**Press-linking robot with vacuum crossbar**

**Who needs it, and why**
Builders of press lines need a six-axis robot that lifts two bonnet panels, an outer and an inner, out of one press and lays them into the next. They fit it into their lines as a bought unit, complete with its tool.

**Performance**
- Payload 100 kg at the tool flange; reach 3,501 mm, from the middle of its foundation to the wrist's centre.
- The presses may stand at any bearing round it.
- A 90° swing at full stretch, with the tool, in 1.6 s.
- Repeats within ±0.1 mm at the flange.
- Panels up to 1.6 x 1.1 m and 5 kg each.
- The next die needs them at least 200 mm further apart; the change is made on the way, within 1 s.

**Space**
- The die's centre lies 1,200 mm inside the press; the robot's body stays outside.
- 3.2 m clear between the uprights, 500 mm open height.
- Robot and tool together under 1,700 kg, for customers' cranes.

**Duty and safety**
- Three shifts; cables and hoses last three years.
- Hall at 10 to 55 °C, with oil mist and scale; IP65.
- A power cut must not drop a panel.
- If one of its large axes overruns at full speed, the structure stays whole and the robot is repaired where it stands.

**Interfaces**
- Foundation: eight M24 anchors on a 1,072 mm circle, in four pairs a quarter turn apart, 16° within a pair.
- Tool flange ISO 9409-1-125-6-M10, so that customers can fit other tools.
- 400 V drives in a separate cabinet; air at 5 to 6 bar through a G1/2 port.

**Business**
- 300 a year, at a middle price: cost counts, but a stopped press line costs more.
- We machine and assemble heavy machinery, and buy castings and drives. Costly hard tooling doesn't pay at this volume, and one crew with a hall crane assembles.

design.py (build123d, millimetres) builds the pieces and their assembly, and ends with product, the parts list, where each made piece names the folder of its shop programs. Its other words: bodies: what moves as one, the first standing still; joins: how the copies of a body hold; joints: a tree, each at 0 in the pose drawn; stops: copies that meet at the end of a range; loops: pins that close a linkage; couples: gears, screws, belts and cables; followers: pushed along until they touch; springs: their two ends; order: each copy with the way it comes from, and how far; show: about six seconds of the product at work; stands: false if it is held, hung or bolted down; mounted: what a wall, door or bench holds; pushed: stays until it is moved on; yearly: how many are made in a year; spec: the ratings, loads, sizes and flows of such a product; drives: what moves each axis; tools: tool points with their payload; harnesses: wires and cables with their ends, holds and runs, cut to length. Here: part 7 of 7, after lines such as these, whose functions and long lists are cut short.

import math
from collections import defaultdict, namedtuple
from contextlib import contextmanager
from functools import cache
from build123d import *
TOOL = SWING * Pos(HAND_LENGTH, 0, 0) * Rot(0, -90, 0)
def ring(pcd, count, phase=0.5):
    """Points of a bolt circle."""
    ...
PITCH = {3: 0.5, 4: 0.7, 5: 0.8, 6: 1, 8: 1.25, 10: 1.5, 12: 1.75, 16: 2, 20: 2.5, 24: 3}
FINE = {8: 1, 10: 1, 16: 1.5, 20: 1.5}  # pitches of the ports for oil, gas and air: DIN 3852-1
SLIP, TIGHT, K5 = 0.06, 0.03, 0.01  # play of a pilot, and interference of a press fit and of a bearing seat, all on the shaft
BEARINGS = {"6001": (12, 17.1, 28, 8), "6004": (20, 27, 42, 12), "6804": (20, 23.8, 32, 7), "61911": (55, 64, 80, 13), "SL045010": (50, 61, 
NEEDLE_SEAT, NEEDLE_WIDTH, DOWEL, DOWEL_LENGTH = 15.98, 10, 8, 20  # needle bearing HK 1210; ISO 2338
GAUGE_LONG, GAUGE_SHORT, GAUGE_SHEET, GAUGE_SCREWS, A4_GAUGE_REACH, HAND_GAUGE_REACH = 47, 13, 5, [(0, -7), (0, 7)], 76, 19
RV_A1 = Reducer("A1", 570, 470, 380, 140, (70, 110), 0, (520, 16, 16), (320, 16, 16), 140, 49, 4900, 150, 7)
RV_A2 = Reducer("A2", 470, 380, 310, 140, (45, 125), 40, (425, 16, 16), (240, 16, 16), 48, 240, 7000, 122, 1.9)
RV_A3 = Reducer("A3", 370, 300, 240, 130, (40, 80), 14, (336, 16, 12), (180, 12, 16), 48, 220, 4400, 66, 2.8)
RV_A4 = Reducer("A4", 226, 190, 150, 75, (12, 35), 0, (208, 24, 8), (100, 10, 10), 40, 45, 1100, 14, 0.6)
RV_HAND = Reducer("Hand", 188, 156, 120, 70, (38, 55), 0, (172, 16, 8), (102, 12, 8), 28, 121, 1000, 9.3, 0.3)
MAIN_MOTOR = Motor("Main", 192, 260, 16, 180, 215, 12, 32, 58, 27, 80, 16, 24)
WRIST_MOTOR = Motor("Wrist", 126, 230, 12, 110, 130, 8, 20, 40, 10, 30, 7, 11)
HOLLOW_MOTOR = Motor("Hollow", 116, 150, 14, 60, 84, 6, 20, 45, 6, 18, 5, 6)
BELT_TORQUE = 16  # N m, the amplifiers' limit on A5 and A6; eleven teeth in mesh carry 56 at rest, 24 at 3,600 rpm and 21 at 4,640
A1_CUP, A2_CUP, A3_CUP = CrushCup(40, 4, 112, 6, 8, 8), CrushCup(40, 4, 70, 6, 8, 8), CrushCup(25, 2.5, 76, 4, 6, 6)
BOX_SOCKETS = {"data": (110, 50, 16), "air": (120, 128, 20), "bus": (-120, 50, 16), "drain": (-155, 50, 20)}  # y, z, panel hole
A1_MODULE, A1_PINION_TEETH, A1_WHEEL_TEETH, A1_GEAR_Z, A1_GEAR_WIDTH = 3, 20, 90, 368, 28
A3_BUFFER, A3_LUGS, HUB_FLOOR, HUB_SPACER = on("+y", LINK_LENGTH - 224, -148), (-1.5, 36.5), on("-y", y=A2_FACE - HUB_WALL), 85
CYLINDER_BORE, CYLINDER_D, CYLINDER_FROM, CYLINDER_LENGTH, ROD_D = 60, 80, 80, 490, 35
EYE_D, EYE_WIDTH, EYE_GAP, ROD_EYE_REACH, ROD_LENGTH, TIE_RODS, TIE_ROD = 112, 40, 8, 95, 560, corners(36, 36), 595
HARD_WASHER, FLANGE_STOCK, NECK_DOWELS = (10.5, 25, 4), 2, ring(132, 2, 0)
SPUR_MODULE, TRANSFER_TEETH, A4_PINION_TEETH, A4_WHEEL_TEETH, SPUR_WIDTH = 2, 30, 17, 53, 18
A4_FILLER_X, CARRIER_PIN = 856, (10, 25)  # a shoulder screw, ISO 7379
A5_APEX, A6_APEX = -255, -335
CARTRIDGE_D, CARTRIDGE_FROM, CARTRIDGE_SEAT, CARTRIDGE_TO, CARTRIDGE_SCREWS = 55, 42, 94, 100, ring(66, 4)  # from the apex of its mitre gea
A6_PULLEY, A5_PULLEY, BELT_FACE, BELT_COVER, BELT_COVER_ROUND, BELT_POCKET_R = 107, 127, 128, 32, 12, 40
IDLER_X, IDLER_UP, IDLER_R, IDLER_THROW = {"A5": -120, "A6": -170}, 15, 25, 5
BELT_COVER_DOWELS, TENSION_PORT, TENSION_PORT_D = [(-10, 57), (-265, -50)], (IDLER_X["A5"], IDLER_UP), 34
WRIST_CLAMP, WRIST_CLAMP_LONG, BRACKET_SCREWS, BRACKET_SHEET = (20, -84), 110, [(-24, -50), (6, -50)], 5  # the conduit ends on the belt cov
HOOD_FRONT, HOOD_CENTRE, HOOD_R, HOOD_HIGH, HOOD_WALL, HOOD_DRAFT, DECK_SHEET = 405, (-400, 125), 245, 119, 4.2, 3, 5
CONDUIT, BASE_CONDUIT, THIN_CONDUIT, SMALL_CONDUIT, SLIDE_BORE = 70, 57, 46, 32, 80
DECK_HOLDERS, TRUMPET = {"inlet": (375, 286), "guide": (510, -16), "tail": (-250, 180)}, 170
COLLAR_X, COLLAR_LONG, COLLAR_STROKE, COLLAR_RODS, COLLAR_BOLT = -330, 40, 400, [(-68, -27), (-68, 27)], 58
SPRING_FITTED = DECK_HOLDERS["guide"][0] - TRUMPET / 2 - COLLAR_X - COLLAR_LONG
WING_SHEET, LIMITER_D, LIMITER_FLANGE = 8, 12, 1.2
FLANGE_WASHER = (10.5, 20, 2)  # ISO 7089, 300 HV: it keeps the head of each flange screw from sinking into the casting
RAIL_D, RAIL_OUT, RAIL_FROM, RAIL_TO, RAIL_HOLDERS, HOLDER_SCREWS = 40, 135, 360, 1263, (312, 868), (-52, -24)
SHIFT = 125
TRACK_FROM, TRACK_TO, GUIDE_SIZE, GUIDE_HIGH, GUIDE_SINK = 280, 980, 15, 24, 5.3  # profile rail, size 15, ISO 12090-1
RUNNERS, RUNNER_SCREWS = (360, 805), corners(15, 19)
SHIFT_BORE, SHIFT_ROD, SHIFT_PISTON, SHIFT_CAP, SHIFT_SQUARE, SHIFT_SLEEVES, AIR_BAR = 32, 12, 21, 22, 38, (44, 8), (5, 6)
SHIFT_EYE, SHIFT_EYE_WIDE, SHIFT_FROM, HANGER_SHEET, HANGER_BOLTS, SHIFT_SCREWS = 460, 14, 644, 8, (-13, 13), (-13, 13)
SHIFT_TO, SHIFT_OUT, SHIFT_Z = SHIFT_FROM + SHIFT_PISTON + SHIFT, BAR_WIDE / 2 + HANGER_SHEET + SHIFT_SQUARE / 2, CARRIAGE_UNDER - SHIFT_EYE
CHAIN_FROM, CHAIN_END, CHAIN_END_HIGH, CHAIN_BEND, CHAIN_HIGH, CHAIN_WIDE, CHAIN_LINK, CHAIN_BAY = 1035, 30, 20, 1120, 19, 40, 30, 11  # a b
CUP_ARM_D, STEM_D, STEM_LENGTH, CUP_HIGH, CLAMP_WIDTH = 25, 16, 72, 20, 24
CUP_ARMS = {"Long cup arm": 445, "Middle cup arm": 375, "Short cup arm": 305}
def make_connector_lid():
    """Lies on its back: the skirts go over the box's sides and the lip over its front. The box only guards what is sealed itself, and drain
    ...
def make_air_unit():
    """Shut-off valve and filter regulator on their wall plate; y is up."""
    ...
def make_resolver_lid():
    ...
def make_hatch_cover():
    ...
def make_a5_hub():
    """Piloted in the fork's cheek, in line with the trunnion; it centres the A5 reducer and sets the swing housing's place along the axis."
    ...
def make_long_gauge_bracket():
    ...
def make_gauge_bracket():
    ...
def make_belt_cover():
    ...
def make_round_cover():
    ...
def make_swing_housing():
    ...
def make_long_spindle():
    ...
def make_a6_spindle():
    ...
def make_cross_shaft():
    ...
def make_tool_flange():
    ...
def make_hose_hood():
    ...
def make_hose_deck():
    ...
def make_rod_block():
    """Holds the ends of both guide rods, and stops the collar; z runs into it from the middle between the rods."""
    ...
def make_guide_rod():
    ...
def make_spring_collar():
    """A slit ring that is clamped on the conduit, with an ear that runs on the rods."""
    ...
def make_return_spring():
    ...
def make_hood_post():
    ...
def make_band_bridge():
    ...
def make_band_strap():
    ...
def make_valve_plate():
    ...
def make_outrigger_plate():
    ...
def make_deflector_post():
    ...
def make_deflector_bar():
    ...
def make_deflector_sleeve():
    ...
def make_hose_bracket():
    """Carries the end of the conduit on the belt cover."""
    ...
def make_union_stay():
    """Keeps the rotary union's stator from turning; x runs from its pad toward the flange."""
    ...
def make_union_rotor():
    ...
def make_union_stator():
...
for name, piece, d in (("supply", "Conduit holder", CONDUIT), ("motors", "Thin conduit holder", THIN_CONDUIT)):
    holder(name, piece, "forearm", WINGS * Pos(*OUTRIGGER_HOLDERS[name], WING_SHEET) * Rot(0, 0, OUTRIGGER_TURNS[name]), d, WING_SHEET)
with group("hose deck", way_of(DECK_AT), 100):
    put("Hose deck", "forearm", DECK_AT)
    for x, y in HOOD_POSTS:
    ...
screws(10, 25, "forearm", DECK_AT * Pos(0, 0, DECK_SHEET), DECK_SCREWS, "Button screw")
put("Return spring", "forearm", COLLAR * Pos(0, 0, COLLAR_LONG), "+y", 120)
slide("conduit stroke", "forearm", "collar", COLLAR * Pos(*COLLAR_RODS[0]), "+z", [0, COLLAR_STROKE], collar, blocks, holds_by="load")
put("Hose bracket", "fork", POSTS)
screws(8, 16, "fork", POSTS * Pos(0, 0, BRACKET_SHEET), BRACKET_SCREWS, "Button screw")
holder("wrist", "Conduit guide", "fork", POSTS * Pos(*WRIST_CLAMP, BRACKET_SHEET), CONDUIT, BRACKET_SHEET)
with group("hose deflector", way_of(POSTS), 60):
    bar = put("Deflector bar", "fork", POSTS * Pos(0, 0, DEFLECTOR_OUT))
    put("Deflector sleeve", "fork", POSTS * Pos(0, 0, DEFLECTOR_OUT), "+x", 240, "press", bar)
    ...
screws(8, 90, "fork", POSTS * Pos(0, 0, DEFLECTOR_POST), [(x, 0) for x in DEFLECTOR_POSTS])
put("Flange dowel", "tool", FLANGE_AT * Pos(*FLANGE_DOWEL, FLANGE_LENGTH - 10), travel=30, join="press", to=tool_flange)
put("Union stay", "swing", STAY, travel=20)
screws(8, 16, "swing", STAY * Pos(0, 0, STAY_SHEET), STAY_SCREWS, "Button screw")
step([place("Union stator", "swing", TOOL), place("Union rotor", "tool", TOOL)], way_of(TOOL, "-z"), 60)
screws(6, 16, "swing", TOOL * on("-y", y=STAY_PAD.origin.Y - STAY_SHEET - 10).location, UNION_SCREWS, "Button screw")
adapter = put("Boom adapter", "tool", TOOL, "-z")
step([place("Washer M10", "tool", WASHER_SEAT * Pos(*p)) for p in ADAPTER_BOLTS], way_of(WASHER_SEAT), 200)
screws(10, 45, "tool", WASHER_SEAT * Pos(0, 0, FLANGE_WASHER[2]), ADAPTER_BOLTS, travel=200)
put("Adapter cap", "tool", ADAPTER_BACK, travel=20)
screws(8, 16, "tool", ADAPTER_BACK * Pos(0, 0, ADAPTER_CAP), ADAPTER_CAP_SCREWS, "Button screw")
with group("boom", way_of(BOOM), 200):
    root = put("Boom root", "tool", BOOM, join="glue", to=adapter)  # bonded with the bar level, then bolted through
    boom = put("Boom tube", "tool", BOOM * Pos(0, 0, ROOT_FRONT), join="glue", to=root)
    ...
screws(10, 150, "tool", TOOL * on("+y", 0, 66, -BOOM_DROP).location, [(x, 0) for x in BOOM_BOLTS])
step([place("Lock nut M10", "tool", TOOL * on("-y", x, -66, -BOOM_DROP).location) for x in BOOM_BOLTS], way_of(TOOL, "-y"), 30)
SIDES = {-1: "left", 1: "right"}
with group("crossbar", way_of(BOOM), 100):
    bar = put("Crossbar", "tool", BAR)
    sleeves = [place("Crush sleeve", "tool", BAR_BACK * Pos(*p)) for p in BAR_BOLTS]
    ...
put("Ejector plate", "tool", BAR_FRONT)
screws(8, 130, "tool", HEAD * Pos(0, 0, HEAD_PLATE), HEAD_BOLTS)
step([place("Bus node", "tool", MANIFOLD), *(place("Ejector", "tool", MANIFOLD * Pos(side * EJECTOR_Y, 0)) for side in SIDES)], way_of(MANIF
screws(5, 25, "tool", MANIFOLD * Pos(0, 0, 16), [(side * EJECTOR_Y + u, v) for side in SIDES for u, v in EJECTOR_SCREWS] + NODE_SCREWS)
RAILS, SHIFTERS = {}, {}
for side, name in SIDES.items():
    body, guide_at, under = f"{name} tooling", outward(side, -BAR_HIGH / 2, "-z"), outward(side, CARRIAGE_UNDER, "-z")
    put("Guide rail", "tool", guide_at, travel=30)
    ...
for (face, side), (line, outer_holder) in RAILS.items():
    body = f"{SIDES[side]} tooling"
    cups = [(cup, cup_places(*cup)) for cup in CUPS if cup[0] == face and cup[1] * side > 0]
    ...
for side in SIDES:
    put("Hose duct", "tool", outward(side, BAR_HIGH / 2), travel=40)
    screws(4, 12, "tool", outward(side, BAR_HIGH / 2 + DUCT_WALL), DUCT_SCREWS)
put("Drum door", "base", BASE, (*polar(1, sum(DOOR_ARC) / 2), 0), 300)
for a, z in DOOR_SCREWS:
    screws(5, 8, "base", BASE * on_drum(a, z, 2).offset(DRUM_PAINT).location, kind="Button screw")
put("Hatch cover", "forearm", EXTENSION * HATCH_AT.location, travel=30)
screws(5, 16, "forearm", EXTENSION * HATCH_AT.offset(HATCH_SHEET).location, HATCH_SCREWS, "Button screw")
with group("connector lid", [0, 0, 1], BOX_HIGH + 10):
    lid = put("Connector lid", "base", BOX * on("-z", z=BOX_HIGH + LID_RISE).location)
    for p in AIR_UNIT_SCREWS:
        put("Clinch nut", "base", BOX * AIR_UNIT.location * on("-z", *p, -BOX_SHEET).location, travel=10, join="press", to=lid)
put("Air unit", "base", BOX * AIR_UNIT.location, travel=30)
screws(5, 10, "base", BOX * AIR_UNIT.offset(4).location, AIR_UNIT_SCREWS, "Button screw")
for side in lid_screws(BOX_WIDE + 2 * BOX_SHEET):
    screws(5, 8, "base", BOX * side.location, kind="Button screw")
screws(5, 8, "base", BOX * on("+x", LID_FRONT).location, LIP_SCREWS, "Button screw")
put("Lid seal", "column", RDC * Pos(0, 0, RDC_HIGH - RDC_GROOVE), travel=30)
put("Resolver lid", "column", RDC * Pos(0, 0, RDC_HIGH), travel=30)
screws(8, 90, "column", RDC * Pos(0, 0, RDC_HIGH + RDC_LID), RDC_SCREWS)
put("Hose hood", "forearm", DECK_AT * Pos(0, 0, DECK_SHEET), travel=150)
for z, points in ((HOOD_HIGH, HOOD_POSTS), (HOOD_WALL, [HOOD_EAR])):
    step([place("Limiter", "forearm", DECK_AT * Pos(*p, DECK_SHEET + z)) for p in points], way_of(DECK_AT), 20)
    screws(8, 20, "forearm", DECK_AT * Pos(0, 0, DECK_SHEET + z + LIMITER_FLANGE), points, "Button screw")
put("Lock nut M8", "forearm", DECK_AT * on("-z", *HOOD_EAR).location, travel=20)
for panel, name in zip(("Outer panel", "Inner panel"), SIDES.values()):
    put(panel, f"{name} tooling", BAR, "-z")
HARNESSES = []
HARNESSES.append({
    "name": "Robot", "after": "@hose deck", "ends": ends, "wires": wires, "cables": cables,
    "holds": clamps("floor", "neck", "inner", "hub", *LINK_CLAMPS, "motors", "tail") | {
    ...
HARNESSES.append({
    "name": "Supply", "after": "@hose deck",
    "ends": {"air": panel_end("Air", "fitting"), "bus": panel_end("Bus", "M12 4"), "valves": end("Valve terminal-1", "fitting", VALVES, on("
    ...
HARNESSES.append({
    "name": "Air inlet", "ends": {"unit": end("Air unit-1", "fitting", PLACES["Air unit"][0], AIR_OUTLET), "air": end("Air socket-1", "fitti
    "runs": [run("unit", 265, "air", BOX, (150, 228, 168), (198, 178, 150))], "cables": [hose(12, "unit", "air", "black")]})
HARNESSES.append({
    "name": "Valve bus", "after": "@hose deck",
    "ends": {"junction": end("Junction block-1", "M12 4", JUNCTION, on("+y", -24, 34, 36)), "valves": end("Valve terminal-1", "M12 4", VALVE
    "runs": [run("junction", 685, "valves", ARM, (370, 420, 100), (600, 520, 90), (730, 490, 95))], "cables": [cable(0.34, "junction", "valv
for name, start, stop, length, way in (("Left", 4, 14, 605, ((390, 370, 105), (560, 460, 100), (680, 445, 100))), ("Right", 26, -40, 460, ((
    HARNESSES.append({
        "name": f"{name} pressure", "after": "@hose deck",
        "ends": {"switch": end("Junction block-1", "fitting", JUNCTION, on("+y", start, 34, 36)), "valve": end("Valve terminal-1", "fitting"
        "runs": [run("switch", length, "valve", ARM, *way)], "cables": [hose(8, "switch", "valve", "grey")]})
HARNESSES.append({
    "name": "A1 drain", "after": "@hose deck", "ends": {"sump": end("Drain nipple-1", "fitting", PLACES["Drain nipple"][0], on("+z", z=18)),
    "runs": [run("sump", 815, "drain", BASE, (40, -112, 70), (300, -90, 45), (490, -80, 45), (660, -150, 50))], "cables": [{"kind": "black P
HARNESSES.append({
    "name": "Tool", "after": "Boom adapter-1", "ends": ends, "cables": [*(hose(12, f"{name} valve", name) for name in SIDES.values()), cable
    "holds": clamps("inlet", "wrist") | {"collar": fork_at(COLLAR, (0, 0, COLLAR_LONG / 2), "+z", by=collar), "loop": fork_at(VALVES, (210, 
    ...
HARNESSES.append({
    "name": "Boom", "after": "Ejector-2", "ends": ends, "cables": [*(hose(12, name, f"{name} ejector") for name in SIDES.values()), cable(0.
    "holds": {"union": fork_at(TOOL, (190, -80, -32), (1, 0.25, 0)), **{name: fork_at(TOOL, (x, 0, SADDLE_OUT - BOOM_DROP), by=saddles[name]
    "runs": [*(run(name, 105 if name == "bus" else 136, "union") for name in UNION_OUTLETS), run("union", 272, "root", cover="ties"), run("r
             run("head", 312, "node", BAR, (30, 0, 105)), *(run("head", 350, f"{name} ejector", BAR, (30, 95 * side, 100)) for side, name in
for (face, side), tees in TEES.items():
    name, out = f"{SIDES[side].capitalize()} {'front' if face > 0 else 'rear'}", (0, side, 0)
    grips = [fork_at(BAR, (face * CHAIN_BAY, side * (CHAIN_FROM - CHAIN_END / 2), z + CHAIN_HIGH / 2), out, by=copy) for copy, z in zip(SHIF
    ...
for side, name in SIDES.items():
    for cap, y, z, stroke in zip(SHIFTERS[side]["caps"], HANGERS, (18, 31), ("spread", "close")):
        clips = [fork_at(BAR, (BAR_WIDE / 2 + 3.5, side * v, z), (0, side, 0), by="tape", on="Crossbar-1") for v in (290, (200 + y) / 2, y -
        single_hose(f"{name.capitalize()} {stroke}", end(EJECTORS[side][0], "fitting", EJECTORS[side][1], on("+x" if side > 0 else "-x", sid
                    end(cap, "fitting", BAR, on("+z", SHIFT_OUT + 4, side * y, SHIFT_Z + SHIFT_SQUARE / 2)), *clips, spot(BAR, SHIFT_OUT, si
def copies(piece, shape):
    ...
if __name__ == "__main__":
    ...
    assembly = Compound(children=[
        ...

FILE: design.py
        *copies("Screw M5x16", make_cap_screw(5, 16)),  # Screw M5x16
        *copies("Long spindle", make_long_spindle()),  # Long spindle
        *copies("Swing housing", make_swing_housing()),  # Swing housing
        *copies("Bearing 61911 outer", make_outer_ring("61911")),  # Bearing 61911 outer
        *copies("Bearing 61911 inner", make_inner_ring("61911")),  # Bearing 61911 inner
        *copies("Trunnion seal", make_lip_seal(CARTRIDGE_D, 80, 8)),  # Trunnion seal
        *copies("Hand reducer case", make_reducer_case(RV_HAND)),  # Hand reducer case
        *copies("Hand reducer carrier", make_reducer_carrier(RV_HAND)),  # Hand reducer carrier
        *copies("Hand reducer input", make_input_gear(RV_HAND, 12, 39, 68)),  # Hand reducer input
        *copies("Hand reducer bearing", make_reducer_bearing(RV_HAND)),  # Hand reducer bearing
        *copies("Hand reducer seal", make_reducer_seal(RV_HAND)),  # Hand reducer seal
        *copies("Hand reducer disc", make_reducer_disc(RV_HAND)),  # Hand reducer disc
        *copies("Hand reducer crank", make_reducer_crank(RV_HAND)),  # Hand reducer crank
        *copies("A6 spindle", make_a6_spindle()),  # A6 spindle
        *copies("Cross shaft", make_cross_shaft()),  # Cross shaft
        *copies("Pulley 20", make_pulley(20)),  # Pulley 20
        *copies("A6 belt", make_belt(A6_APEX, IDLER_X["A6"])),  # A6 belt
        *copies("A6 idler eccentric", make_idler_eccentric(A6_PULLEY)),  # A6 idler eccentric
        *copies("Idler roller", make_idler_roller()),  # Idler roller
        *copies("Screw M6x35", make_cap_screw(6, 35)),  # Screw M6x35
        *copies("Pulley 12", make_pulley(12)),  # Pulley 12
        *copies("A5 belt", make_belt(A5_APEX, IDLER_X["A5"])),  # A5 belt
        *copies("A5 idler eccentric", make_idler_eccentric(A5_PULLEY)),  # A5 idler eccentric
        *copies("Screw M6x55", make_cap_screw(6, 55)),  # Screw M6x55
        *copies("Belt cover", make_belt_cover()),  # Belt cover
        *copies("Screw M5x35", make_cap_screw(5, 35)),  # Screw M5x35
        *copies("A5 hub", make_a5_hub()),  # A5 hub
        *copies("Port plug", make_tube_plug(TENSION_PORT_D + 6, 3, 0.7)),  # Port plug
        *copies("Round cover", make_round_cover()),  # Round cover
        *copies("Tool flange", make_tool_flange()),  # Tool flange
        *copies("Long gauge bracket", make_long_gauge_bracket()),  # Long gauge bracket
        *copies("Gauge bracket", make_gauge_bracket()),  # Gauge bracket
        *copies("Gauge cartridge", make_gauge_cartridge(GAUGE_SHORT)),  # Gauge cartridge
        *copies("Conduit holder", make_conduit_holder(CONDUIT, 40)),  # Conduit holder
        *copies("Conduit ring", make_conduit_holder(SLIDE_BORE, 40)),  # Conduit ring
        *copies("Band bridge", make_band_bridge()),  # Band bridge
        *copies("Band strap", make_band_strap()),  # Band strap
        *copies("Button screw M8x35", make_button_screw(8, 35)),  # Button screw M8x35
        *copies("Valve plate", make_valve_plate()),  # Valve plate
        *copies("Button screw M8x20", make_button_screw(8, 20)),  # Button screw M8x20
        *copies("Outrigger plate", make_outrigger_plate()),  # Outrigger plate
        *copies("Valve terminal", make_valve_terminal()),  # Valve terminal
        *copies("Screw M5x20", make_cap_screw(5, 20)),  # Screw M5x20
        *copies("Junction block", make_junction_block()),  # Junction block
        *copies("Nut M10", make_nut(10)),  # Nut M10
        *copies("Hose deck", make_hose_deck()),  # Hose deck
        *copies("Hood post", make_hood_post()),  # Hood post
        *copies("Conduit slide", make_conduit_holder(SLIDE_BORE, TRUMPET)),  # Conduit slide
        *copies("Spring collar", make_spring_collar()),  # Spring collar
        *copies("Guide rod", make_guide_rod()),  # Guide rod
        *copies("Rod block", make_rod_block()),  # Rod block
        *copies("Button screw M10x25", make_button_screw(10, 25)),  # Button screw M10x25
        *copies("Return spring", make_return_spring()),  # Return spring
        *copies("Deflector bar", make_deflector_bar()),  # Deflector bar
        *copies("Deflector sleeve", make_deflector_sleeve()),  # Deflector sleeve
        *copies("Deflector post", make_deflector_post()),  # Deflector post
        *copies("Screw M8x90", make_cap_screw(8, 90)),  # Screw M8x90
        *copies("Flange dowel", make_round(10, 0, 30)),  # Flange dowel
        *copies("Boom adapter", make_boom_adapter()),  # Boom adapter
        *copies("Hose bracket", make_hose_bracket()),  # Hose bracket
        *copies("Conduit guide", make_conduit_holder(CONDUIT, WRIST_CLAMP_LONG)),  # Conduit guide
        *copies("Boom root", make_boom_root()),  # Boom root
        *copies("Boom tube", make_boom_tube()),  # Boom tube
        *copies("Boom head", make_boom_head()),  # Boom head
        *copies("Screw M10x150", make_cap_screw(10, 150)),  # Screw M10x150
        *copies("Lock nut M10", make_lock_nut(10)),  # Lock nut M10
        *copies("Crossbar", make_crossbar()),  # Crossbar
        *copies("Crush sleeve", make_crush_sleeve()),  # Crush sleeve
        *copies("Ejector plate", make_ejector_plate()),  # Ejector plate
        *copies("Screw M8x110", make_cap_screw(8, 110)),  # Screw M8x110
        *copies("Screw M8x130", make_cap_screw(8, 130)),  # Screw M8x130
        *copies("Ejector", make_ejector()),  # Ejector
        *copies("Screw M5x25", make_cap_screw(5, 25)),  # Screw M5x25
        *copies("End frame", make_end_frame()),  # End frame
        *copies("Hose chain", make_hose_chain()),  # Hose chain
        *copies("Button screw M5x10", make_button_screw(5, 10)),  # Button screw M5x10
        *copies("Screw M8x120", make_cap_screw(8, 120)),  # Screw M8x120
        *copies("Washer M8", make_ring(8.4, 16, 1.6)),  # Washer M8
        *copies("Washer M10", make_ring(*FLANGE_WASHER)),  # Washer M10
        *copies("Lock nut M8", make_lock_nut(8)),  # Lock nut M8
        *copies("Rail holder", make_rail_holder()),  # Rail holder
        *copies("Rail socket", make_rail_socket()),  # Rail socket
        *copies("Rail clamp", make_rail_clamp()),  # Rail clamp
        *copies("Rail", make_rail()),  # Rail
        *copies("Rail plug", make_tube_plug(RAIL_D, 3)),  # Rail plug
        *copies("Socket lever", make_socket_lever()),  # Socket lever
        *copies("Arm clamp", make_arm_clamp()),  # Arm clamp
        *copies("Screw M10x70", make_cap_screw(10, 70)),  # Screw M10x70
        *copies("Short cup arm", make_short_cup_arm()),  # Short cup arm
        *copies("Arm plug", make_tube_plug(CUP_ARM_D, 2.5)),  # Arm plug
        *copies("Stem clamp", make_stem_clamp()),  # Stem clamp
        *copies("Screw M10x55", make_cap_screw(10, 55)),  # Screw M10x55
        *copies("Cup stem", make_cup_stem()),  # Cup stem
        *copies("Cup", make_cup()),  # Cup
        *copies("Elbow fitting", make_elbow_fitting()),  # Elbow fitting
        *copies("Middle cup arm", make_middle_cup_arm()),  # Middle cup arm
        *copies("Long cup arm", make_long_cup_arm()),  # Long cup arm
        *copies("Hatch cover", make_hatch_cover()),  # Hatch cover
        *copies("Connector lid", make_connector_lid()),  # Connector lid
        *copies("Lid seal", make_lid_seal()),  # Lid seal
        *copies("Resolver lid", make_resolver_lid()),  # Resolver lid
        *copies("Hose hood", make_hose_hood()),  # Hose hood
        *copies("Limiter", make_collared_bush(8.4, LIMITER_D, HOOD_WALL, 21, LIMITER_FLANGE)),  # Limiter
        *copies("Outer panel", make_outer_panel()),  # Outer panel
        *copies("Inner panel", make_inner_panel()),  # Inner panel
        *copies("Union stay", make_union_stay()),  # Union stay
        *copies("Union stator", make_union_stator()),  # Union stator
        *copies("Union rotor", make_union_rotor()),  # Union rotor
        *copies("Adapter cap", make_adapter_cap()),  # Adapter cap
        *copies("Nut strip", make_nut_strip()),  # Nut strip
        *copies("Hose duct", make_hose_duct()),  # Hose duct
        *copies("Bus node", make_bus_node()),  # Bus node
        *copies("Guide rail", make_guide_rail()),  # Guide rail
        *copies("Runner", make_runner()),  # Runner
        *copies("Carriage", make_carriage()),  # Carriage
        *copies("Cylinder hanger", make_cylinder_hanger()),  # Cylinder hanger
        *copies("Chain tray", make_chain_tray()),  # Chain tray
        *copies("Chain guard", make_chain_guard()),  # Chain guard
        *copies("Chain end", make_chain_end()),  # Chain end
        *copies("Rail tee", make_rail_tee()),  # Rail tee
        *copies("Tee plug", make_tee_plug()),  # Tee plug
        *copies("Shift cylinder head", make_shift_cap(SHIFT_SLEEVES[0], SHIFT_ROD + SLIP)),  # Shift cylinder head
        *copies("Shift cylinder cap", make_shift_cap(SHIFT_SLEEVES[1])),  # Shift cylinder cap
        *copies("Shift cylinder tube", make_ring(SHIFT_BORE, SHIFT_BORE + 2, SHIFT_TO - SHIFT_FROM)),  # Shift cylinder tube
        *copies("Shift cylinder rod", make_shift_rod()),  # Shift cylinder rod
        *copies("Guard spacer", make_ring(4.3, 8, CHAIN_END_HIGH)),  # Guard spacer
        *copies("Lock nut M4", make_lock_nut(4)),  # Lock nut M4
        *copies("Screw M4x12", make_cap_screw(4, 12)),  # Screw M4x12
        *copies("Screw M4x20", make_cap_screw(4, 20)),  # Screw M4x20
        *copies("Screw M4x35", make_cap_screw(4, 35)),  # Screw M4x35
        *copies("Screw M5x50", make_cap_screw(5, 50)),  # Screw M5x50
        *copies("Button screw M8x16", make_button_screw(8, 16)),  # Button screw M8x16
        *copies("Screw cap", make_round(10.7, -2.8, 0)),  # Screw cap
        *copies("Air unit", make_air_unit()),  # Air unit
        *copies("Hose saddle", make_hose_saddle()),  # Hose saddle
    ])

# ================================================================ product
ORANGE, BLACK = "#f47a16 paint", "black paint"
LINEAR_GUIDE = f"linear ball guide, size {GUIDE_SIZE}: profile rail {TRACK_TO - TRACK_FROM} long with two flanged runner blocks"
IRON, CAST_ALLOY, ALLOY, PROFILE, SHEET_ALLOY = "ductile iron", "aluminium A356", "aluminium 6061-T6", "aluminium 6063-T6", "aluminium 5052-H32"
GEAR_STEEL, SHAFT_STEEL, C45, MILD = "case-hardening steel 16MnCr5", "alloy steel 42CrMo4", "steel C45", "mild steel S235"
MADE = [
    (IRON, ORANGE, "Base frame", "Column", "Link arm"),
    (CAST_ALLOY, ORANGE, "Forearm", "Arm extension", "Wrist housing", "Wrist fork", "Swing housing"),
    (ALLOY, ORANGE, "Motor plate", "Crotch cover", "Belt cover"),
    (SHEET_ALLOY, ORANGE, "Link cover"),
    (SHEET_ALLOY, BLACK, "Drum", "Hose deck", "Outrigger plate", "Resolver lid"),
    ("steel DC01", BLACK, "Cable cowl"),
    ("steel DC01", "light grey paint", "Connector box", "Connector lid"),
    (SHEET_ALLOY, "grey paint", "Valve plate"),
    (SHEET_ALLOY, "aluminium", "End frame", "Chain guard", "Adapter cap", "Chain tray"),
    (SHEET_ALLOY, BLACK, "Carriage", "Cylinder hanger"),
    (MILD, "zinc steel", "Fork pocket", "Pocket plate"),
    (MILD, "blackened steel", "Socket lever"),
    ("structural steel S355", BLACK, "Cylinder tube", "Cylinder foot", "Gland block", "Rod eye", "Hose bracket"),
    ("hardened shaft steel", "chrome", "Piston rod"),
    ("phosphor bronze", "bronze", "Piston"),
    (GEAR_STEEL, "steel", "A1 wheel", "A1 pinion", "A4 wheel", "A4 pinion", "Transfer gear", "Motor gear"),
    (SHAFT_STEEL, "steel", "Balancer pin", "Stop pin"),
    ("hardened shaft steel", "steel", "Pinion shaft", "Inner shaft"),  # needles run on them
    (SHAFT_STEEL, "steel", "Hollow shaft", "Cross shaft", "Long spindle", "Hollow spindle", "A6 spindle"),
    (C45, "steel", "Drive shaft", "Cartridge", "Cable tube"),
    (C45, "blackened steel", "Tool flange", "Pin cap"),
    ("FR4", "green", "Resolver board"),
    ("ABS", "#2b2f38 plastic", "Hose hood"),
    ("acetal (POM)", "black plastic", "Deflector sleeve"),
    ("rubber NBR", "#e6d83c plastic", "Cup"),
    (CAST_ALLOY, "aluminium", "Boom adapter"),
    (ALLOY, BLACK, "Resolver box", "Band bridge", "Band strap", "Hood post", "Deflector post", "Deflector bar"),
    (ALLOY, "#23262e paint", "Boom root", "Boom tube", "Crossbar"),
    (ALLOY, "aluminium", "Motor carrier", "Steady plate", "Round cover", "Boom head", "Crush sleeve", "Ejector plate", "Rail holder", "Rail socket", "Rail", "Cup stem", *CUP_ARMS),
    ("aluminium 7075-T6", "aluminium", "Rail clamp", "Arm clamp", "Stem clamp"),  # their M10 screws are drawn to 15 N m
    (PROFILE, "aluminium", "Hose duct"),
    (SHAFT_STEEL, "steel", "Short spindle", "Buffer pin"),
    (C45, "blackened steel", "Stop lug", "Stop dog", "Stop housing"),
    (MILD, "zinc steel", "Stop sole", "Notch post", "Union stay"),
    (MILD, ORANGE, "Gauge bracket", "Long gauge bracket"),
    (SHEET_ALLOY, ORANGE, "Hatch cover"),
    (ALLOY, "aluminium", "Pinion bridge", "Rod block", "Nut strip"),
    ("aluminium 7075-T6", "aluminium", "A5 hub"),
    ("stainless steel 304", "steel", "Guide rod"),
    ("acetal (POM)", "black plastic", "Spring collar"),
    ("spring steel", "blackened steel", "Return spring"),
    (MILD, "zinc steel", "A1 crush cup", "A2 crush cup", "A3 crush cup"),
    (SHEET_ALLOY, BLACK, "Drum door"),
    (ALLOY, "aluminium", "Socket housing")]


def thread(male, d, start, end, at=(0, 0), pitch=None):
    return {"male": male, "d": d, "pitch": pitch or PITCH[d], "from": [*at, start], "to": [*at, end]}


def stub(d, length):
    """The fine thread of a plug or fitting."""
    return [thread(True, d, 0, -length, pitch=FINE[d])]


def bought(name, grams, finish="steel", material="steel", **more):
    return {"bought": name, "grams": round(grams, 1), "finish": finish, "material": material, **more}

PIECES = {name: {"folder": name.lower().replace(" ", "_"), "material": material, "finish": finish} for material, finish, *names in MADE for name in names} | SCREWS
PIECES["Cylinder foot"]["threads"] = [thread(False, 12, CYLINDER_FROM + 4, CYLINDER_FROM - 18, p) for p in TIE_RODS]
PIECES["Socket lever"]["threads"] = [{"male": True, "d": 10, "pitch": 1.5, "from": [0, 0, 0], "to": [14, 0, 0]}]
PIECES["Rail socket"]["threads"] = [{"male": False, "d": 10, "pitch": 1.5, "from": [29, 0, LEVER_Y], "to": [RAIL_D / 2, 0, LEVER_Y]}]
for size in (RV_A1, RV_A2, RV_A3, RV_A4, RV_HAND):
    name = f"cycloidal reducer, size {size.d}, {size.ratio}:1, {size.torque} N m, with main bearings, seal and input gear"
    for part, share in (("case", 0.36), ("carrier", 0.3), ("disc", 0.07), ("crank", 0.025), ("bearing", 0.045), ("seal", 0.003), ("input", size.input_kg / size.kg)):
        finish = {"case": BLACK if size.d > 300 else ORANGE, "seal": "black rubber"}.get(part, "steel")
        PIECES[f"{size.name} reducer {part}"] = bought(name, 1000 * size.kg * share, finish, "rubber FKM" if part == "seal" else "steel")
    PIECES[f"{size.name} reducer carrier"]["threads"] = [thread(False, size.bolts[2], 0, 0.28 * size.length, p) for p in ring(*size.bolts[:2])]
for size in (MAIN_MOTOR, WRIST_MOTOR, HOLLOW_MOTOR):
    name = f"{'hollow-shaft ' * (size is HOLLOW_MOTOR)}AC servo motor, size {size.square}, 400 V {size.amps} A, {size.torque} N m, {size.peak} N m peak, with shaft seal, 24 V {'60 N m ' * (size is MAIN_MOTOR)}brake, resolver and temperature sensor"
    for part, share in (("stator", 0.5), ("rotor", 0.22), ("brake", 0.2), ("resolver", 0.05), ("bearing", 0.01)):
        PIECES[f"{size.name} motor {part}"] = bought(name, 1000 * size.kg * share, "steel" if part in ("rotor", "bearing") else BLACK)
PIECES["Hollow motor stator"]["threads"] = [thread(False, 6, 0, -12, p) for p in ring(HOLLOW_MOTOR.pcd, 4)]
for part in ("inner", "outer"):
    PIECES |= {f"Bearing {name} {part}": {"bought": f"BEARING {name}"} for name in ("6001", "6004", "6804")}
    PIECES |= {f"Bearing {name} {part}": bought("{} {}, {} x {} x {}".format(kind, name, BEARINGS[name][0], *BEARINGS[name][2:]), grams)
               for name, kind, grams in (("61911", "ball bearing", 95), ("SL045010", "sealed double-row cylindrical roller bearing", 380))}
for name, (_, _, d) in BOX_SOCKETS.items():
    kind = {"drain": "push-in bulkhead fitting for 12 mm hose, with a sealing cap", "data": "data socket M12", "air": "push-in bulkhead air fitting for 12 mm hose", "bus": "fieldbus socket M12"}[name]
    PIECES[f"{name.capitalize()} socket"] = bought(kind, 3 * d, "nickel", "brass", threads=[thread(True, d, 0, -7.5, pitch=1.5)])
PIECES |= {f"Lock ring M{d}": bought(f"lock ring M{d} x 1.5", d / 2, "nickel", "brass", threads=[thread(False, d, 0, 4, pitch=1.5)]) for d in (16, 20, 32, 63)}
PIECES |= {piece: bought(name, grams, "black plastic", "PA6", threads=[thread(True, 10, 0, -16)]) for piece, name, grams in (
    ("Conduit holder", "split conduit clamp 70 with M10 stud", 220), ("Thin conduit holder", "split conduit clamp 46 with M10 stud", 130), ("Small conduit holder", "split conduit clamp 32 with M10 stud", 90),
    ("Base conduit holder", "split conduit clamp 57 with M10 stud", 160), ("Conduit guide", "conduit trumpet clamp 70 with M10 stud", 520), ("Conduit ring", "conduit sliding ring 80 with M10 stud", 240), ("Conduit slide", "conduit sliding trumpet 80 with M10 stud", 580))}
PIECES |= {piece: bought(f"{kind} seal {sizes}", 8 if piece == "Pinion seal" else 30, "black rubber", "rubber FKM") for piece, kind, sizes in (
    ("Tube seal", "radial shaft", "110 x 130 x 12"), ("A3 input seal", "radial shaft", "48 x 62 x 8"), ("Trunnion seal", "radial shaft", "55 x 80 x 8"), ("Rod seal", "hydraulic rod", "35 x 45 x 10"), ("Piston seal", "hydraulic piston", "50 x 60 x 12"),
    ("Rod wiper", "wiper", "35 x 47 x 7"), ("A4 shaft seal", "radial shaft", "20 x 35 x 7"), ("Coupling seal", "radial shaft", "32 x 47 x 7"),
    ("Cartridge seal", "radial shaft", "20 x 37 x 7"), ("Pinion seal", "radial shaft", "12 x 28 x 7"))}
PIECES |= {
    "Lock nut M4": {"bought": "ISO10511 M4"}, "Guard spacer": bought("spacer sleeve 4.3 x 8 x 20", 2, "aluminium", "aluminium"),
    "Lock nut M8": {"bought": "ISO7040 M8"}, "Lock nut M10": {"bought": "ISO7040 M10"}, "Washer M8": {"bought": "ISO7089 M8"}, "Washer M10": {"bought": "ISO7089 M10"},
    "Clinch nut": {"bought": "CLINCH M5"}, "Set screw": {"bought": "ISO4026 M5x6"}, "Nut M10": {"bought": "ISO4032 M10"}, "Nut M12": {"bought": "ISO4032 M12"},
    "Tie rod": {"bought": f"ROD M12x{TIE_ROD}"}, "Rod stud": {"bought": "ROD M20x70"}, "Flange dowel": {"bought": "ISO2338 10x30"},
    "Standoff": {"bought": "STANDOFF M3x12"}, "Gland O-ring": {"bought": "ORING 66x2.5"}, "Piston O-ring": {"bought": "ORING 35x2.5"},
    "Dowel": {"bought": f"ISO2338 {DOWEL}x{DOWEL_LENGTH}"}, "Post stud": {"bought": "ROD M10x30"},
    "Power socket": bought("heavy-duty modular connector, bulkhead housing 24B, 690 V: three 40 A modules for A1 to A3, two for A4 to A6, one for the brakes; frame with leading earth and a ten-way earth bar",
                           520, "grey paint", "aluminium"),
    "Socket gland": bought("EMC cable gland M63 with a ten-hole insert, IP68", 330, "nickel", "brass", threads=[thread(True, 63, 0, -10, pitch=1.5)]),
    "Socket seal": bought("closed-cell foam cord 3 x 3, joined to a ring", 2, "black rubber", "foam"),
    "Blanking cap": bought("blanking cap M20 x 1.5", 8, "black plastic", "PA6", threads=stub(20, 7.5)),
    "Inner clamp": bought("split conduit clamp 46 with M10 insert", 120, "black plastic", "PA6", threads=[thread(False, 10, 0, 13)]),
    "Needle bearing": bought("drawn cup needle roller bearing HK 1210, 12 x 16 x 10", 5), "Shim": bought("shim ring 12 x 17 x 1, from a set in steps of 0.05", 1),
    "Spindle seal": bought("radial shaft seal G 12 x 16 x 3", 1, "black rubber", "rubber NBR"),
    "Rod bush": bought("PTFE-lined bronze guide bush 35 x 39 x 15", 28, "bronze", "bronze"), "Spacer ring": bought("bearing spacer ring 50 x 60 x 8", 53),
    "Breather": bought("breather plug M8 x 1 with a water-tight filter membrane", 8, "nickel", "brass", threads=stub(8, 7)),
    "Drain nipple": bought("push-in fitting M16 x 1.5 for 12 mm hose", 35, "nickel", "brass", threads=stub(16, 10)),
    "Thread plug": bought("blanking plug M16", 30, "zinc steel", threads=[thread(True, 16, 0, -10)]),
    **{f"{axis} buffer": bought(f"polyurethane plug-in buffer {cup.d} x {cup.buffer}", cup.d ** 2 / 90, "black rubber", "rubber") for axis, cup in (("A1", A1_CUP), ("A2", A2_CUP), ("A3", A3_CUP))},
    "A5 buffer": bought("polyurethane stop buffer 30 x 33 with M8 stud", 30, "#e08a2e plastic", "rubber", threads=[thread(True, 8, 0, -12)]),
    "Key for 12 shaft": bought("parallel key DIN 6885 A 4 x 4 x 16", 2), "Key for 20 shaft": bought("parallel key DIN 6885-3 A 6 x 4 x 16", 3),
    "Mitre gear 12": bought("hardened mitre gear, module 2, 24 teeth, bore 12 with keyway", 170), "Mitre gear 20": bought("hardened mitre gear, module 2, 24 teeth, bore 20 with keyway", 140),
    "Pulley 12": bought("timing pulley AT10, 22 teeth, bore 12 with keyway", 450), "Pulley 20": bought("timing pulley AT10, 22 teeth, bore 20 with keyway", 425),
    "A5 belt": bought("polyurethane timing belt 16 AT10 GEN III 730", 85, "black rubber", "rubber"), "A6 belt": bought("polyurethane timing belt 16 AT10 GEN III 890", 104, "black rubber", "rubber"),
    "Coupling": bought("sleeve coupling, keyed bores 20 and 20", 230), "Reducing coupling": bought("sleeve coupling, keyed bore 20 and D-bore 12", 280),
    "Spacer bolt": bought("hexagon spacer M10 x 85, male and female", 320, "zinc steel", threads=[thread(True, 10, 0, -16), thread(False, 10, HUB_SPACER, HUB_SPACER - 20)]),
    "Oil plug": bought("screw plug M16 x 1.5 with sealing ring", 35, "zinc steel", threads=stub(16, 10)),
    "Short plug": bought("short screw plug M16 x 1.5 with sealing ring", 30, "zinc steel", threads=stub(16, 5.5)),
    "Wrist plug": bought("magnetic screw plug DIN 908 M10 x 1 with sealing ring", 8, ORANGE, threads=stub(10, 8)),
    "Carrier pin": bought("shoulder screw ISO 7379 10 h8 x 25, M8", 30, "blackened steel", threads=[thread(True, 8, -CARRIER_PIN[1], -CARRIER_PIN[1] - 13)]),
    "Hard washer": bought("heavy washer DIN 7349 {} x {} x {}, hardened".format(*HARD_WASHER), 13, "blackened steel"),
    "Filler plug": bought("oil filler cap M16 x 1.5", 20, "black plastic", "PA6", threads=stub(16, 8)),
    **{piece: bought(f"mastering gauge cartridge M8 with cap, sprung pin {reach} long", 20, threads=[thread(True, 8, 0, -GAUGE_SHEET)]) for piece, reach in (("Gauge cartridge", GAUGE_SHORT), ("Long gauge cartridge", GAUGE_LONG))},
    "Test coupling": bought("hydraulic filling and test coupling M16 x 1.5, 630 bar", 60, "zinc steel", threads=stub(16, 10)),
    "Rupture plug": bought("rupture disc plug M16 x 1.5, 390 bar", 45, "zinc steel", threads=stub(16, 10)),
    "Earth stud": bought("earth stud M8 with nut and toothed washer", 25, "brass", "brass", threads=[thread(True, 8, 0, -14)]),
    "Circlip": bought("retaining ring DIN 471, 12 x 1", 0.5, "blackened steel"), "Pinion spacer": bought("bearing spacer 12 x 17 x 6, steel", 5),
    "Grip ring": bought("self-locking retaining ring G 20, for a shaft without a groove", 3, "blackened steel"),
    "Bore circlip": bought("retaining ring DIN 472, 42 x 1.75", 5.4, "blackened steel"), "Limiter": bought("flanged compression limiter for M8", 5, "blackened steel"),
    "Cable grommet": bought("split sealing grommet for a 40 mm hole", 45, "black rubber", "rubber"), "Lid seal": bought("closed-cell foam cord 3 x 3, joined to a ring", 3, "black rubber", "foam"),
    "Screw cap": bought("flush cap for a 10.5 mm counterbore", 0.3, "#f47a16 plastic", "TPE"),
    "Air unit": bought("air service unit G1/2: shut-off valve, filter and regulator with gauge, push-in outlet for 12 mm hose", 900, "light grey plastic", "aluminium"),
    "Port plug": bought("ribbed sealing plug for a 34 mm hole", 5, "black plastic", "TPE"),
    "Rail plug": bought("ribbed end plug for tube 40 x 3", 5, "grey plastic", "TPE"), "Arm plug": bought("ribbed end plug for tube 25 x 2.5", 2, "grey plastic", "TPE"),
    **{piece: bought("flanged belt tension roller 50 on an eccentric, with ball bearings", grams) for piece, grams in (("Idler roller", 110), ("A5 idler eccentric", 160), ("A6 idler eccentric", 95))},
    "Accumulator": bought("diaphragm accumulator 0.95 l, 400 bar, charged to 90 bar, with an M20 x 1.5 stub", 4800, BLACK, threads=stub(20, 14)),
    "Box gland": bought("EMC cable gland M32 with a long thread and a seven-hole insert, IP68", 110, "nickel", "brass", threads=[thread(True, 32, 0, -13, pitch=1.5)]),
    "Conduit gland": bought("swivel conduit gland M63 with cable strain relief, IP65", 110, "black plastic", "PA6", threads=[thread(True, 63, 0, -8, pitch=1.5)]),
    "Valve terminal": bought("valve terminal, six bistable 5/2 valves with fieldbus node, 24 V 6 W", 1300, "light grey plastic", "aluminium"),  # the vacuum stays on without power
    "Junction block": bought("fieldbus junction block with two pressure switches, 24 V", 450, "dark grey plastic", "PA6"),
    **{piece: bought("vacuum terminal, 24 V 8 W: fieldbus node and two ejector blocks, each with two nozzles, bistable suction valves, non-return valves, blow-off valves on the cups' side of these, vacuum switch and a throttled bistable 5/2 valve", grams, finish, material)
       for piece, grams, finish, material in (("Ejector", 650, "#23262e plastic", "PA6"), ("Bus node", 140, "aluminium", "aluminium"))},
    **{piece: bought("rotary union for flange ISO 9409-1-125, with its bearing: two air passages, 10 bar, and a four-track slip ring, 24 V 2 A, IP65", grams, "aluminium", "aluminium")
       for piece, grams in (("Union stator", 1150), ("Union rotor", 1400))},
    "Guide rail": bought(LINEAR_GUIDE, 1010), "Runner": bought(LINEAR_GUIDE, 170, threads=[thread(False, 5, GUIDE_HIGH, GUIDE_HIGH - 9, p) for p in RUNNER_SCREWS]),
    **{f"Shift cylinder {part}": bought(f"double-acting pneumatic cylinder {SHIFT_BORE} x {SHIFT}, 10 bar, direct mounting, with end cushions and rod end", grams, finish, material)
       for part, grams, finish, material in (("head", 98, BLACK, "aluminium"), ("cap", 100, BLACK, "aluminium"), ("tube", 41, "#1f4fd0 paint", "aluminium"), ("rod", 285, "chrome", "steel"))},
    "Hose saddle": bought("hose saddle on a band clip for 100 mm tube", 30, "black plastic", "PA6"),
    "Rail tee": bought("push-in tee for 8 mm hose on a band clip for 40 mm tube", 18, "light grey plastic", "PA6"), "Tee plug": bought("blanking plug for a push-in fitting", 1, "black plastic", "TPE"),
    "Elbow fitting": bought("push-in elbow fitting M10 x 1 for 8 mm hose", 14, "black plastic", "PA6", threads=stub(10, 8)),
    **{piece: bought("energy chain 19 x 40, pitch 30, with two strain-relief end brackets", grams, "black plastic", "PA6") for piece, grams in (("Hose chain", 130), ("Chain end", 22))},
    "Outer panel": bought("pressed bonnet outer panel", 3900, "#e4e6ec paint", "aluminium", prop=True),
    "Inner panel": bought("pressed bonnet inner panel", 3800, "aluminium", "aluminium", prop=True)}
for piece, kind, bore in (*((f"{kind} {d}", kind, d) for kind in ("Mitre gear", "Pulley") for d in (12, 20)), ("Coupling", "Coupling", 20), ("Reducing coupling", "Coupling", 20)):
    z, r = SET_SCREWS[kind]
    PIECES[piece]["threads"] = [{"male": False, "d": 5, "pitch": PITCH[5], "from": [-r, 0, z], "to": [-bore / 2, 0, z]}]

# Axis: reducer, ratio of the stages before it, speed in degrees a second, and the axis that its shafts pass.
GEARING = {"A1": (RV_A1, A1_WHEEL_TEETH / A1_PINION_TEETH, 105, None), "A2": (RV_A2, 1, 107, None), "A3": (RV_A3, 1, 114, None),
           "A4": (RV_A4, A4_WHEEL_TEETH / A4_PINION_TEETH, 190, None),
           "A5": (RV_HAND, 1 - 1 / RV_HAND.ratio, 180, "A4"),  # the case is the output
           "A6": (RV_HAND, 1, 230, "A4")}  # its shafts pass A5 too
EFFICIENCY = 0.82


def drive(axis, size, stages, speed, passes):
    motor_size, gain = MOTORS[axis]["size"], size.ratio * stages * EFFICIENCY
    peak = min(motor_size.peak, BELT_TORQUE) if axis in IDLER_X else motor_size.peak
    return {"joint": axis, "by": MOTORS[axis]["by"], "rated": int(min(motor_size.torque * gain, size.torque)), "peak": int(min(peak * gain, 2.5 * size.torque)),
            "speed": speed, "brake": True, **({"with": passes} if passes else {})}


def shift_drive(side):
    """The cylinder's pull, on the rod's side of its piston."""
    rated, peak = (int(0.9 * bar / 10 * math.pi / 4 * (SHIFT_BORE ** 2 - SHIFT_ROD ** 2)) for bar in AIR_BAR)
    return {"joint": f"{SIDES[side]} shift", "by": SHIFTERS[side]["by"], "rated": rated, "peak": peak, "speed": 250}

product = {
    "name": "Press-linking robot with vacuum crossbar",
    "yearly": 300,
    "pieces": PIECES,
    "bodies": BODIES,
    "joins": JOINS,
    "joints": JOINTS,
    "couples": COUPLES,
    "loops": [{"between": ["rod", "link"], "at": spot(ROD_EYE_AT), "axis": way_of(CRANK_PIN)}],
    "stops": STOPS,
    "followers": [{"joint": "A1 stop", "between": ["Stop dog-1", "Stop lug-1"], "pushed": True}],
    "springs": [{"copy": "Return spring-1", "from": ["collar", spot(COLLAR, z=COLLAR_LONG)], "to": ["forearm", spot(COLLAR, z=COLLAR_LONG + SPRING_FITTED)]}],
    "drives": [drive(axis, *gearing) for axis, gearing in GEARING.items()] + [shift_drive(side) for side in SIDES],
    "tools": [{"on": "Tool flange-1", "at": spot(TOOL), "payload_kg": 100}],
    "harnesses": HARNESSES,
    "order": STEPS[0],
    "show": [{"move": {"A2": -12, "A3": -4, "A5": 8.5}, "seconds": 1},
             {"move": {"A1": 45, "A2": -20, "A3": 8, "A4": 12, "A5": 4.5, "A6": 45}, "seconds": 1.2},
             {"move": {"A1": 90, "A2": -10, "A3": -10, "A4": 0, "A5": 12.5, "A6": 0, "left shift": SHIFT, "right shift": SHIFT}, "seconds": 1.2},
             {"move": {"A2": 8, "A3": -12, "A5": -3.5}, "seconds": 0.8},
             {"move": {"A1": -95, "A2": -20, "A3": 0, "A4": -15, "A5": 12.5, "A6": -40}, "seconds": 2},
             {"move": {"A1": 0, "A2": 0, "A3": 0, "A4": 0, "A5": 0, "A6": 0, "left shift": 0, "right shift": 0}, "seconds": 1.2}],
    "stands": False,
    "mounted": ["Base frame-1"],  # on the eight M24 anchors of the foundation
    "spec": {"grams": 1240000 + 80000,
             "ip": 65, "volts": 400, "mates": [["Tool flange-1", "PCD 125"]],
             "loads": [{"on": "Tool flange-1", "newtons": 981, "way": [0, 0, -1], "at": spot(TOOL)}, {"in": "Cylinder tube-1", "bar": 400}],  # above the rupture disc's 390
             "flows": [{"of": "air", "bar": 0.6, "in": spot(PLACES["Cup"][0], z=7), "out": spot(PLACES["Elbow fitting"][0], 18, 0, 15), "bore": 4}]},  # below the atmosphere: 170 N a cup
}
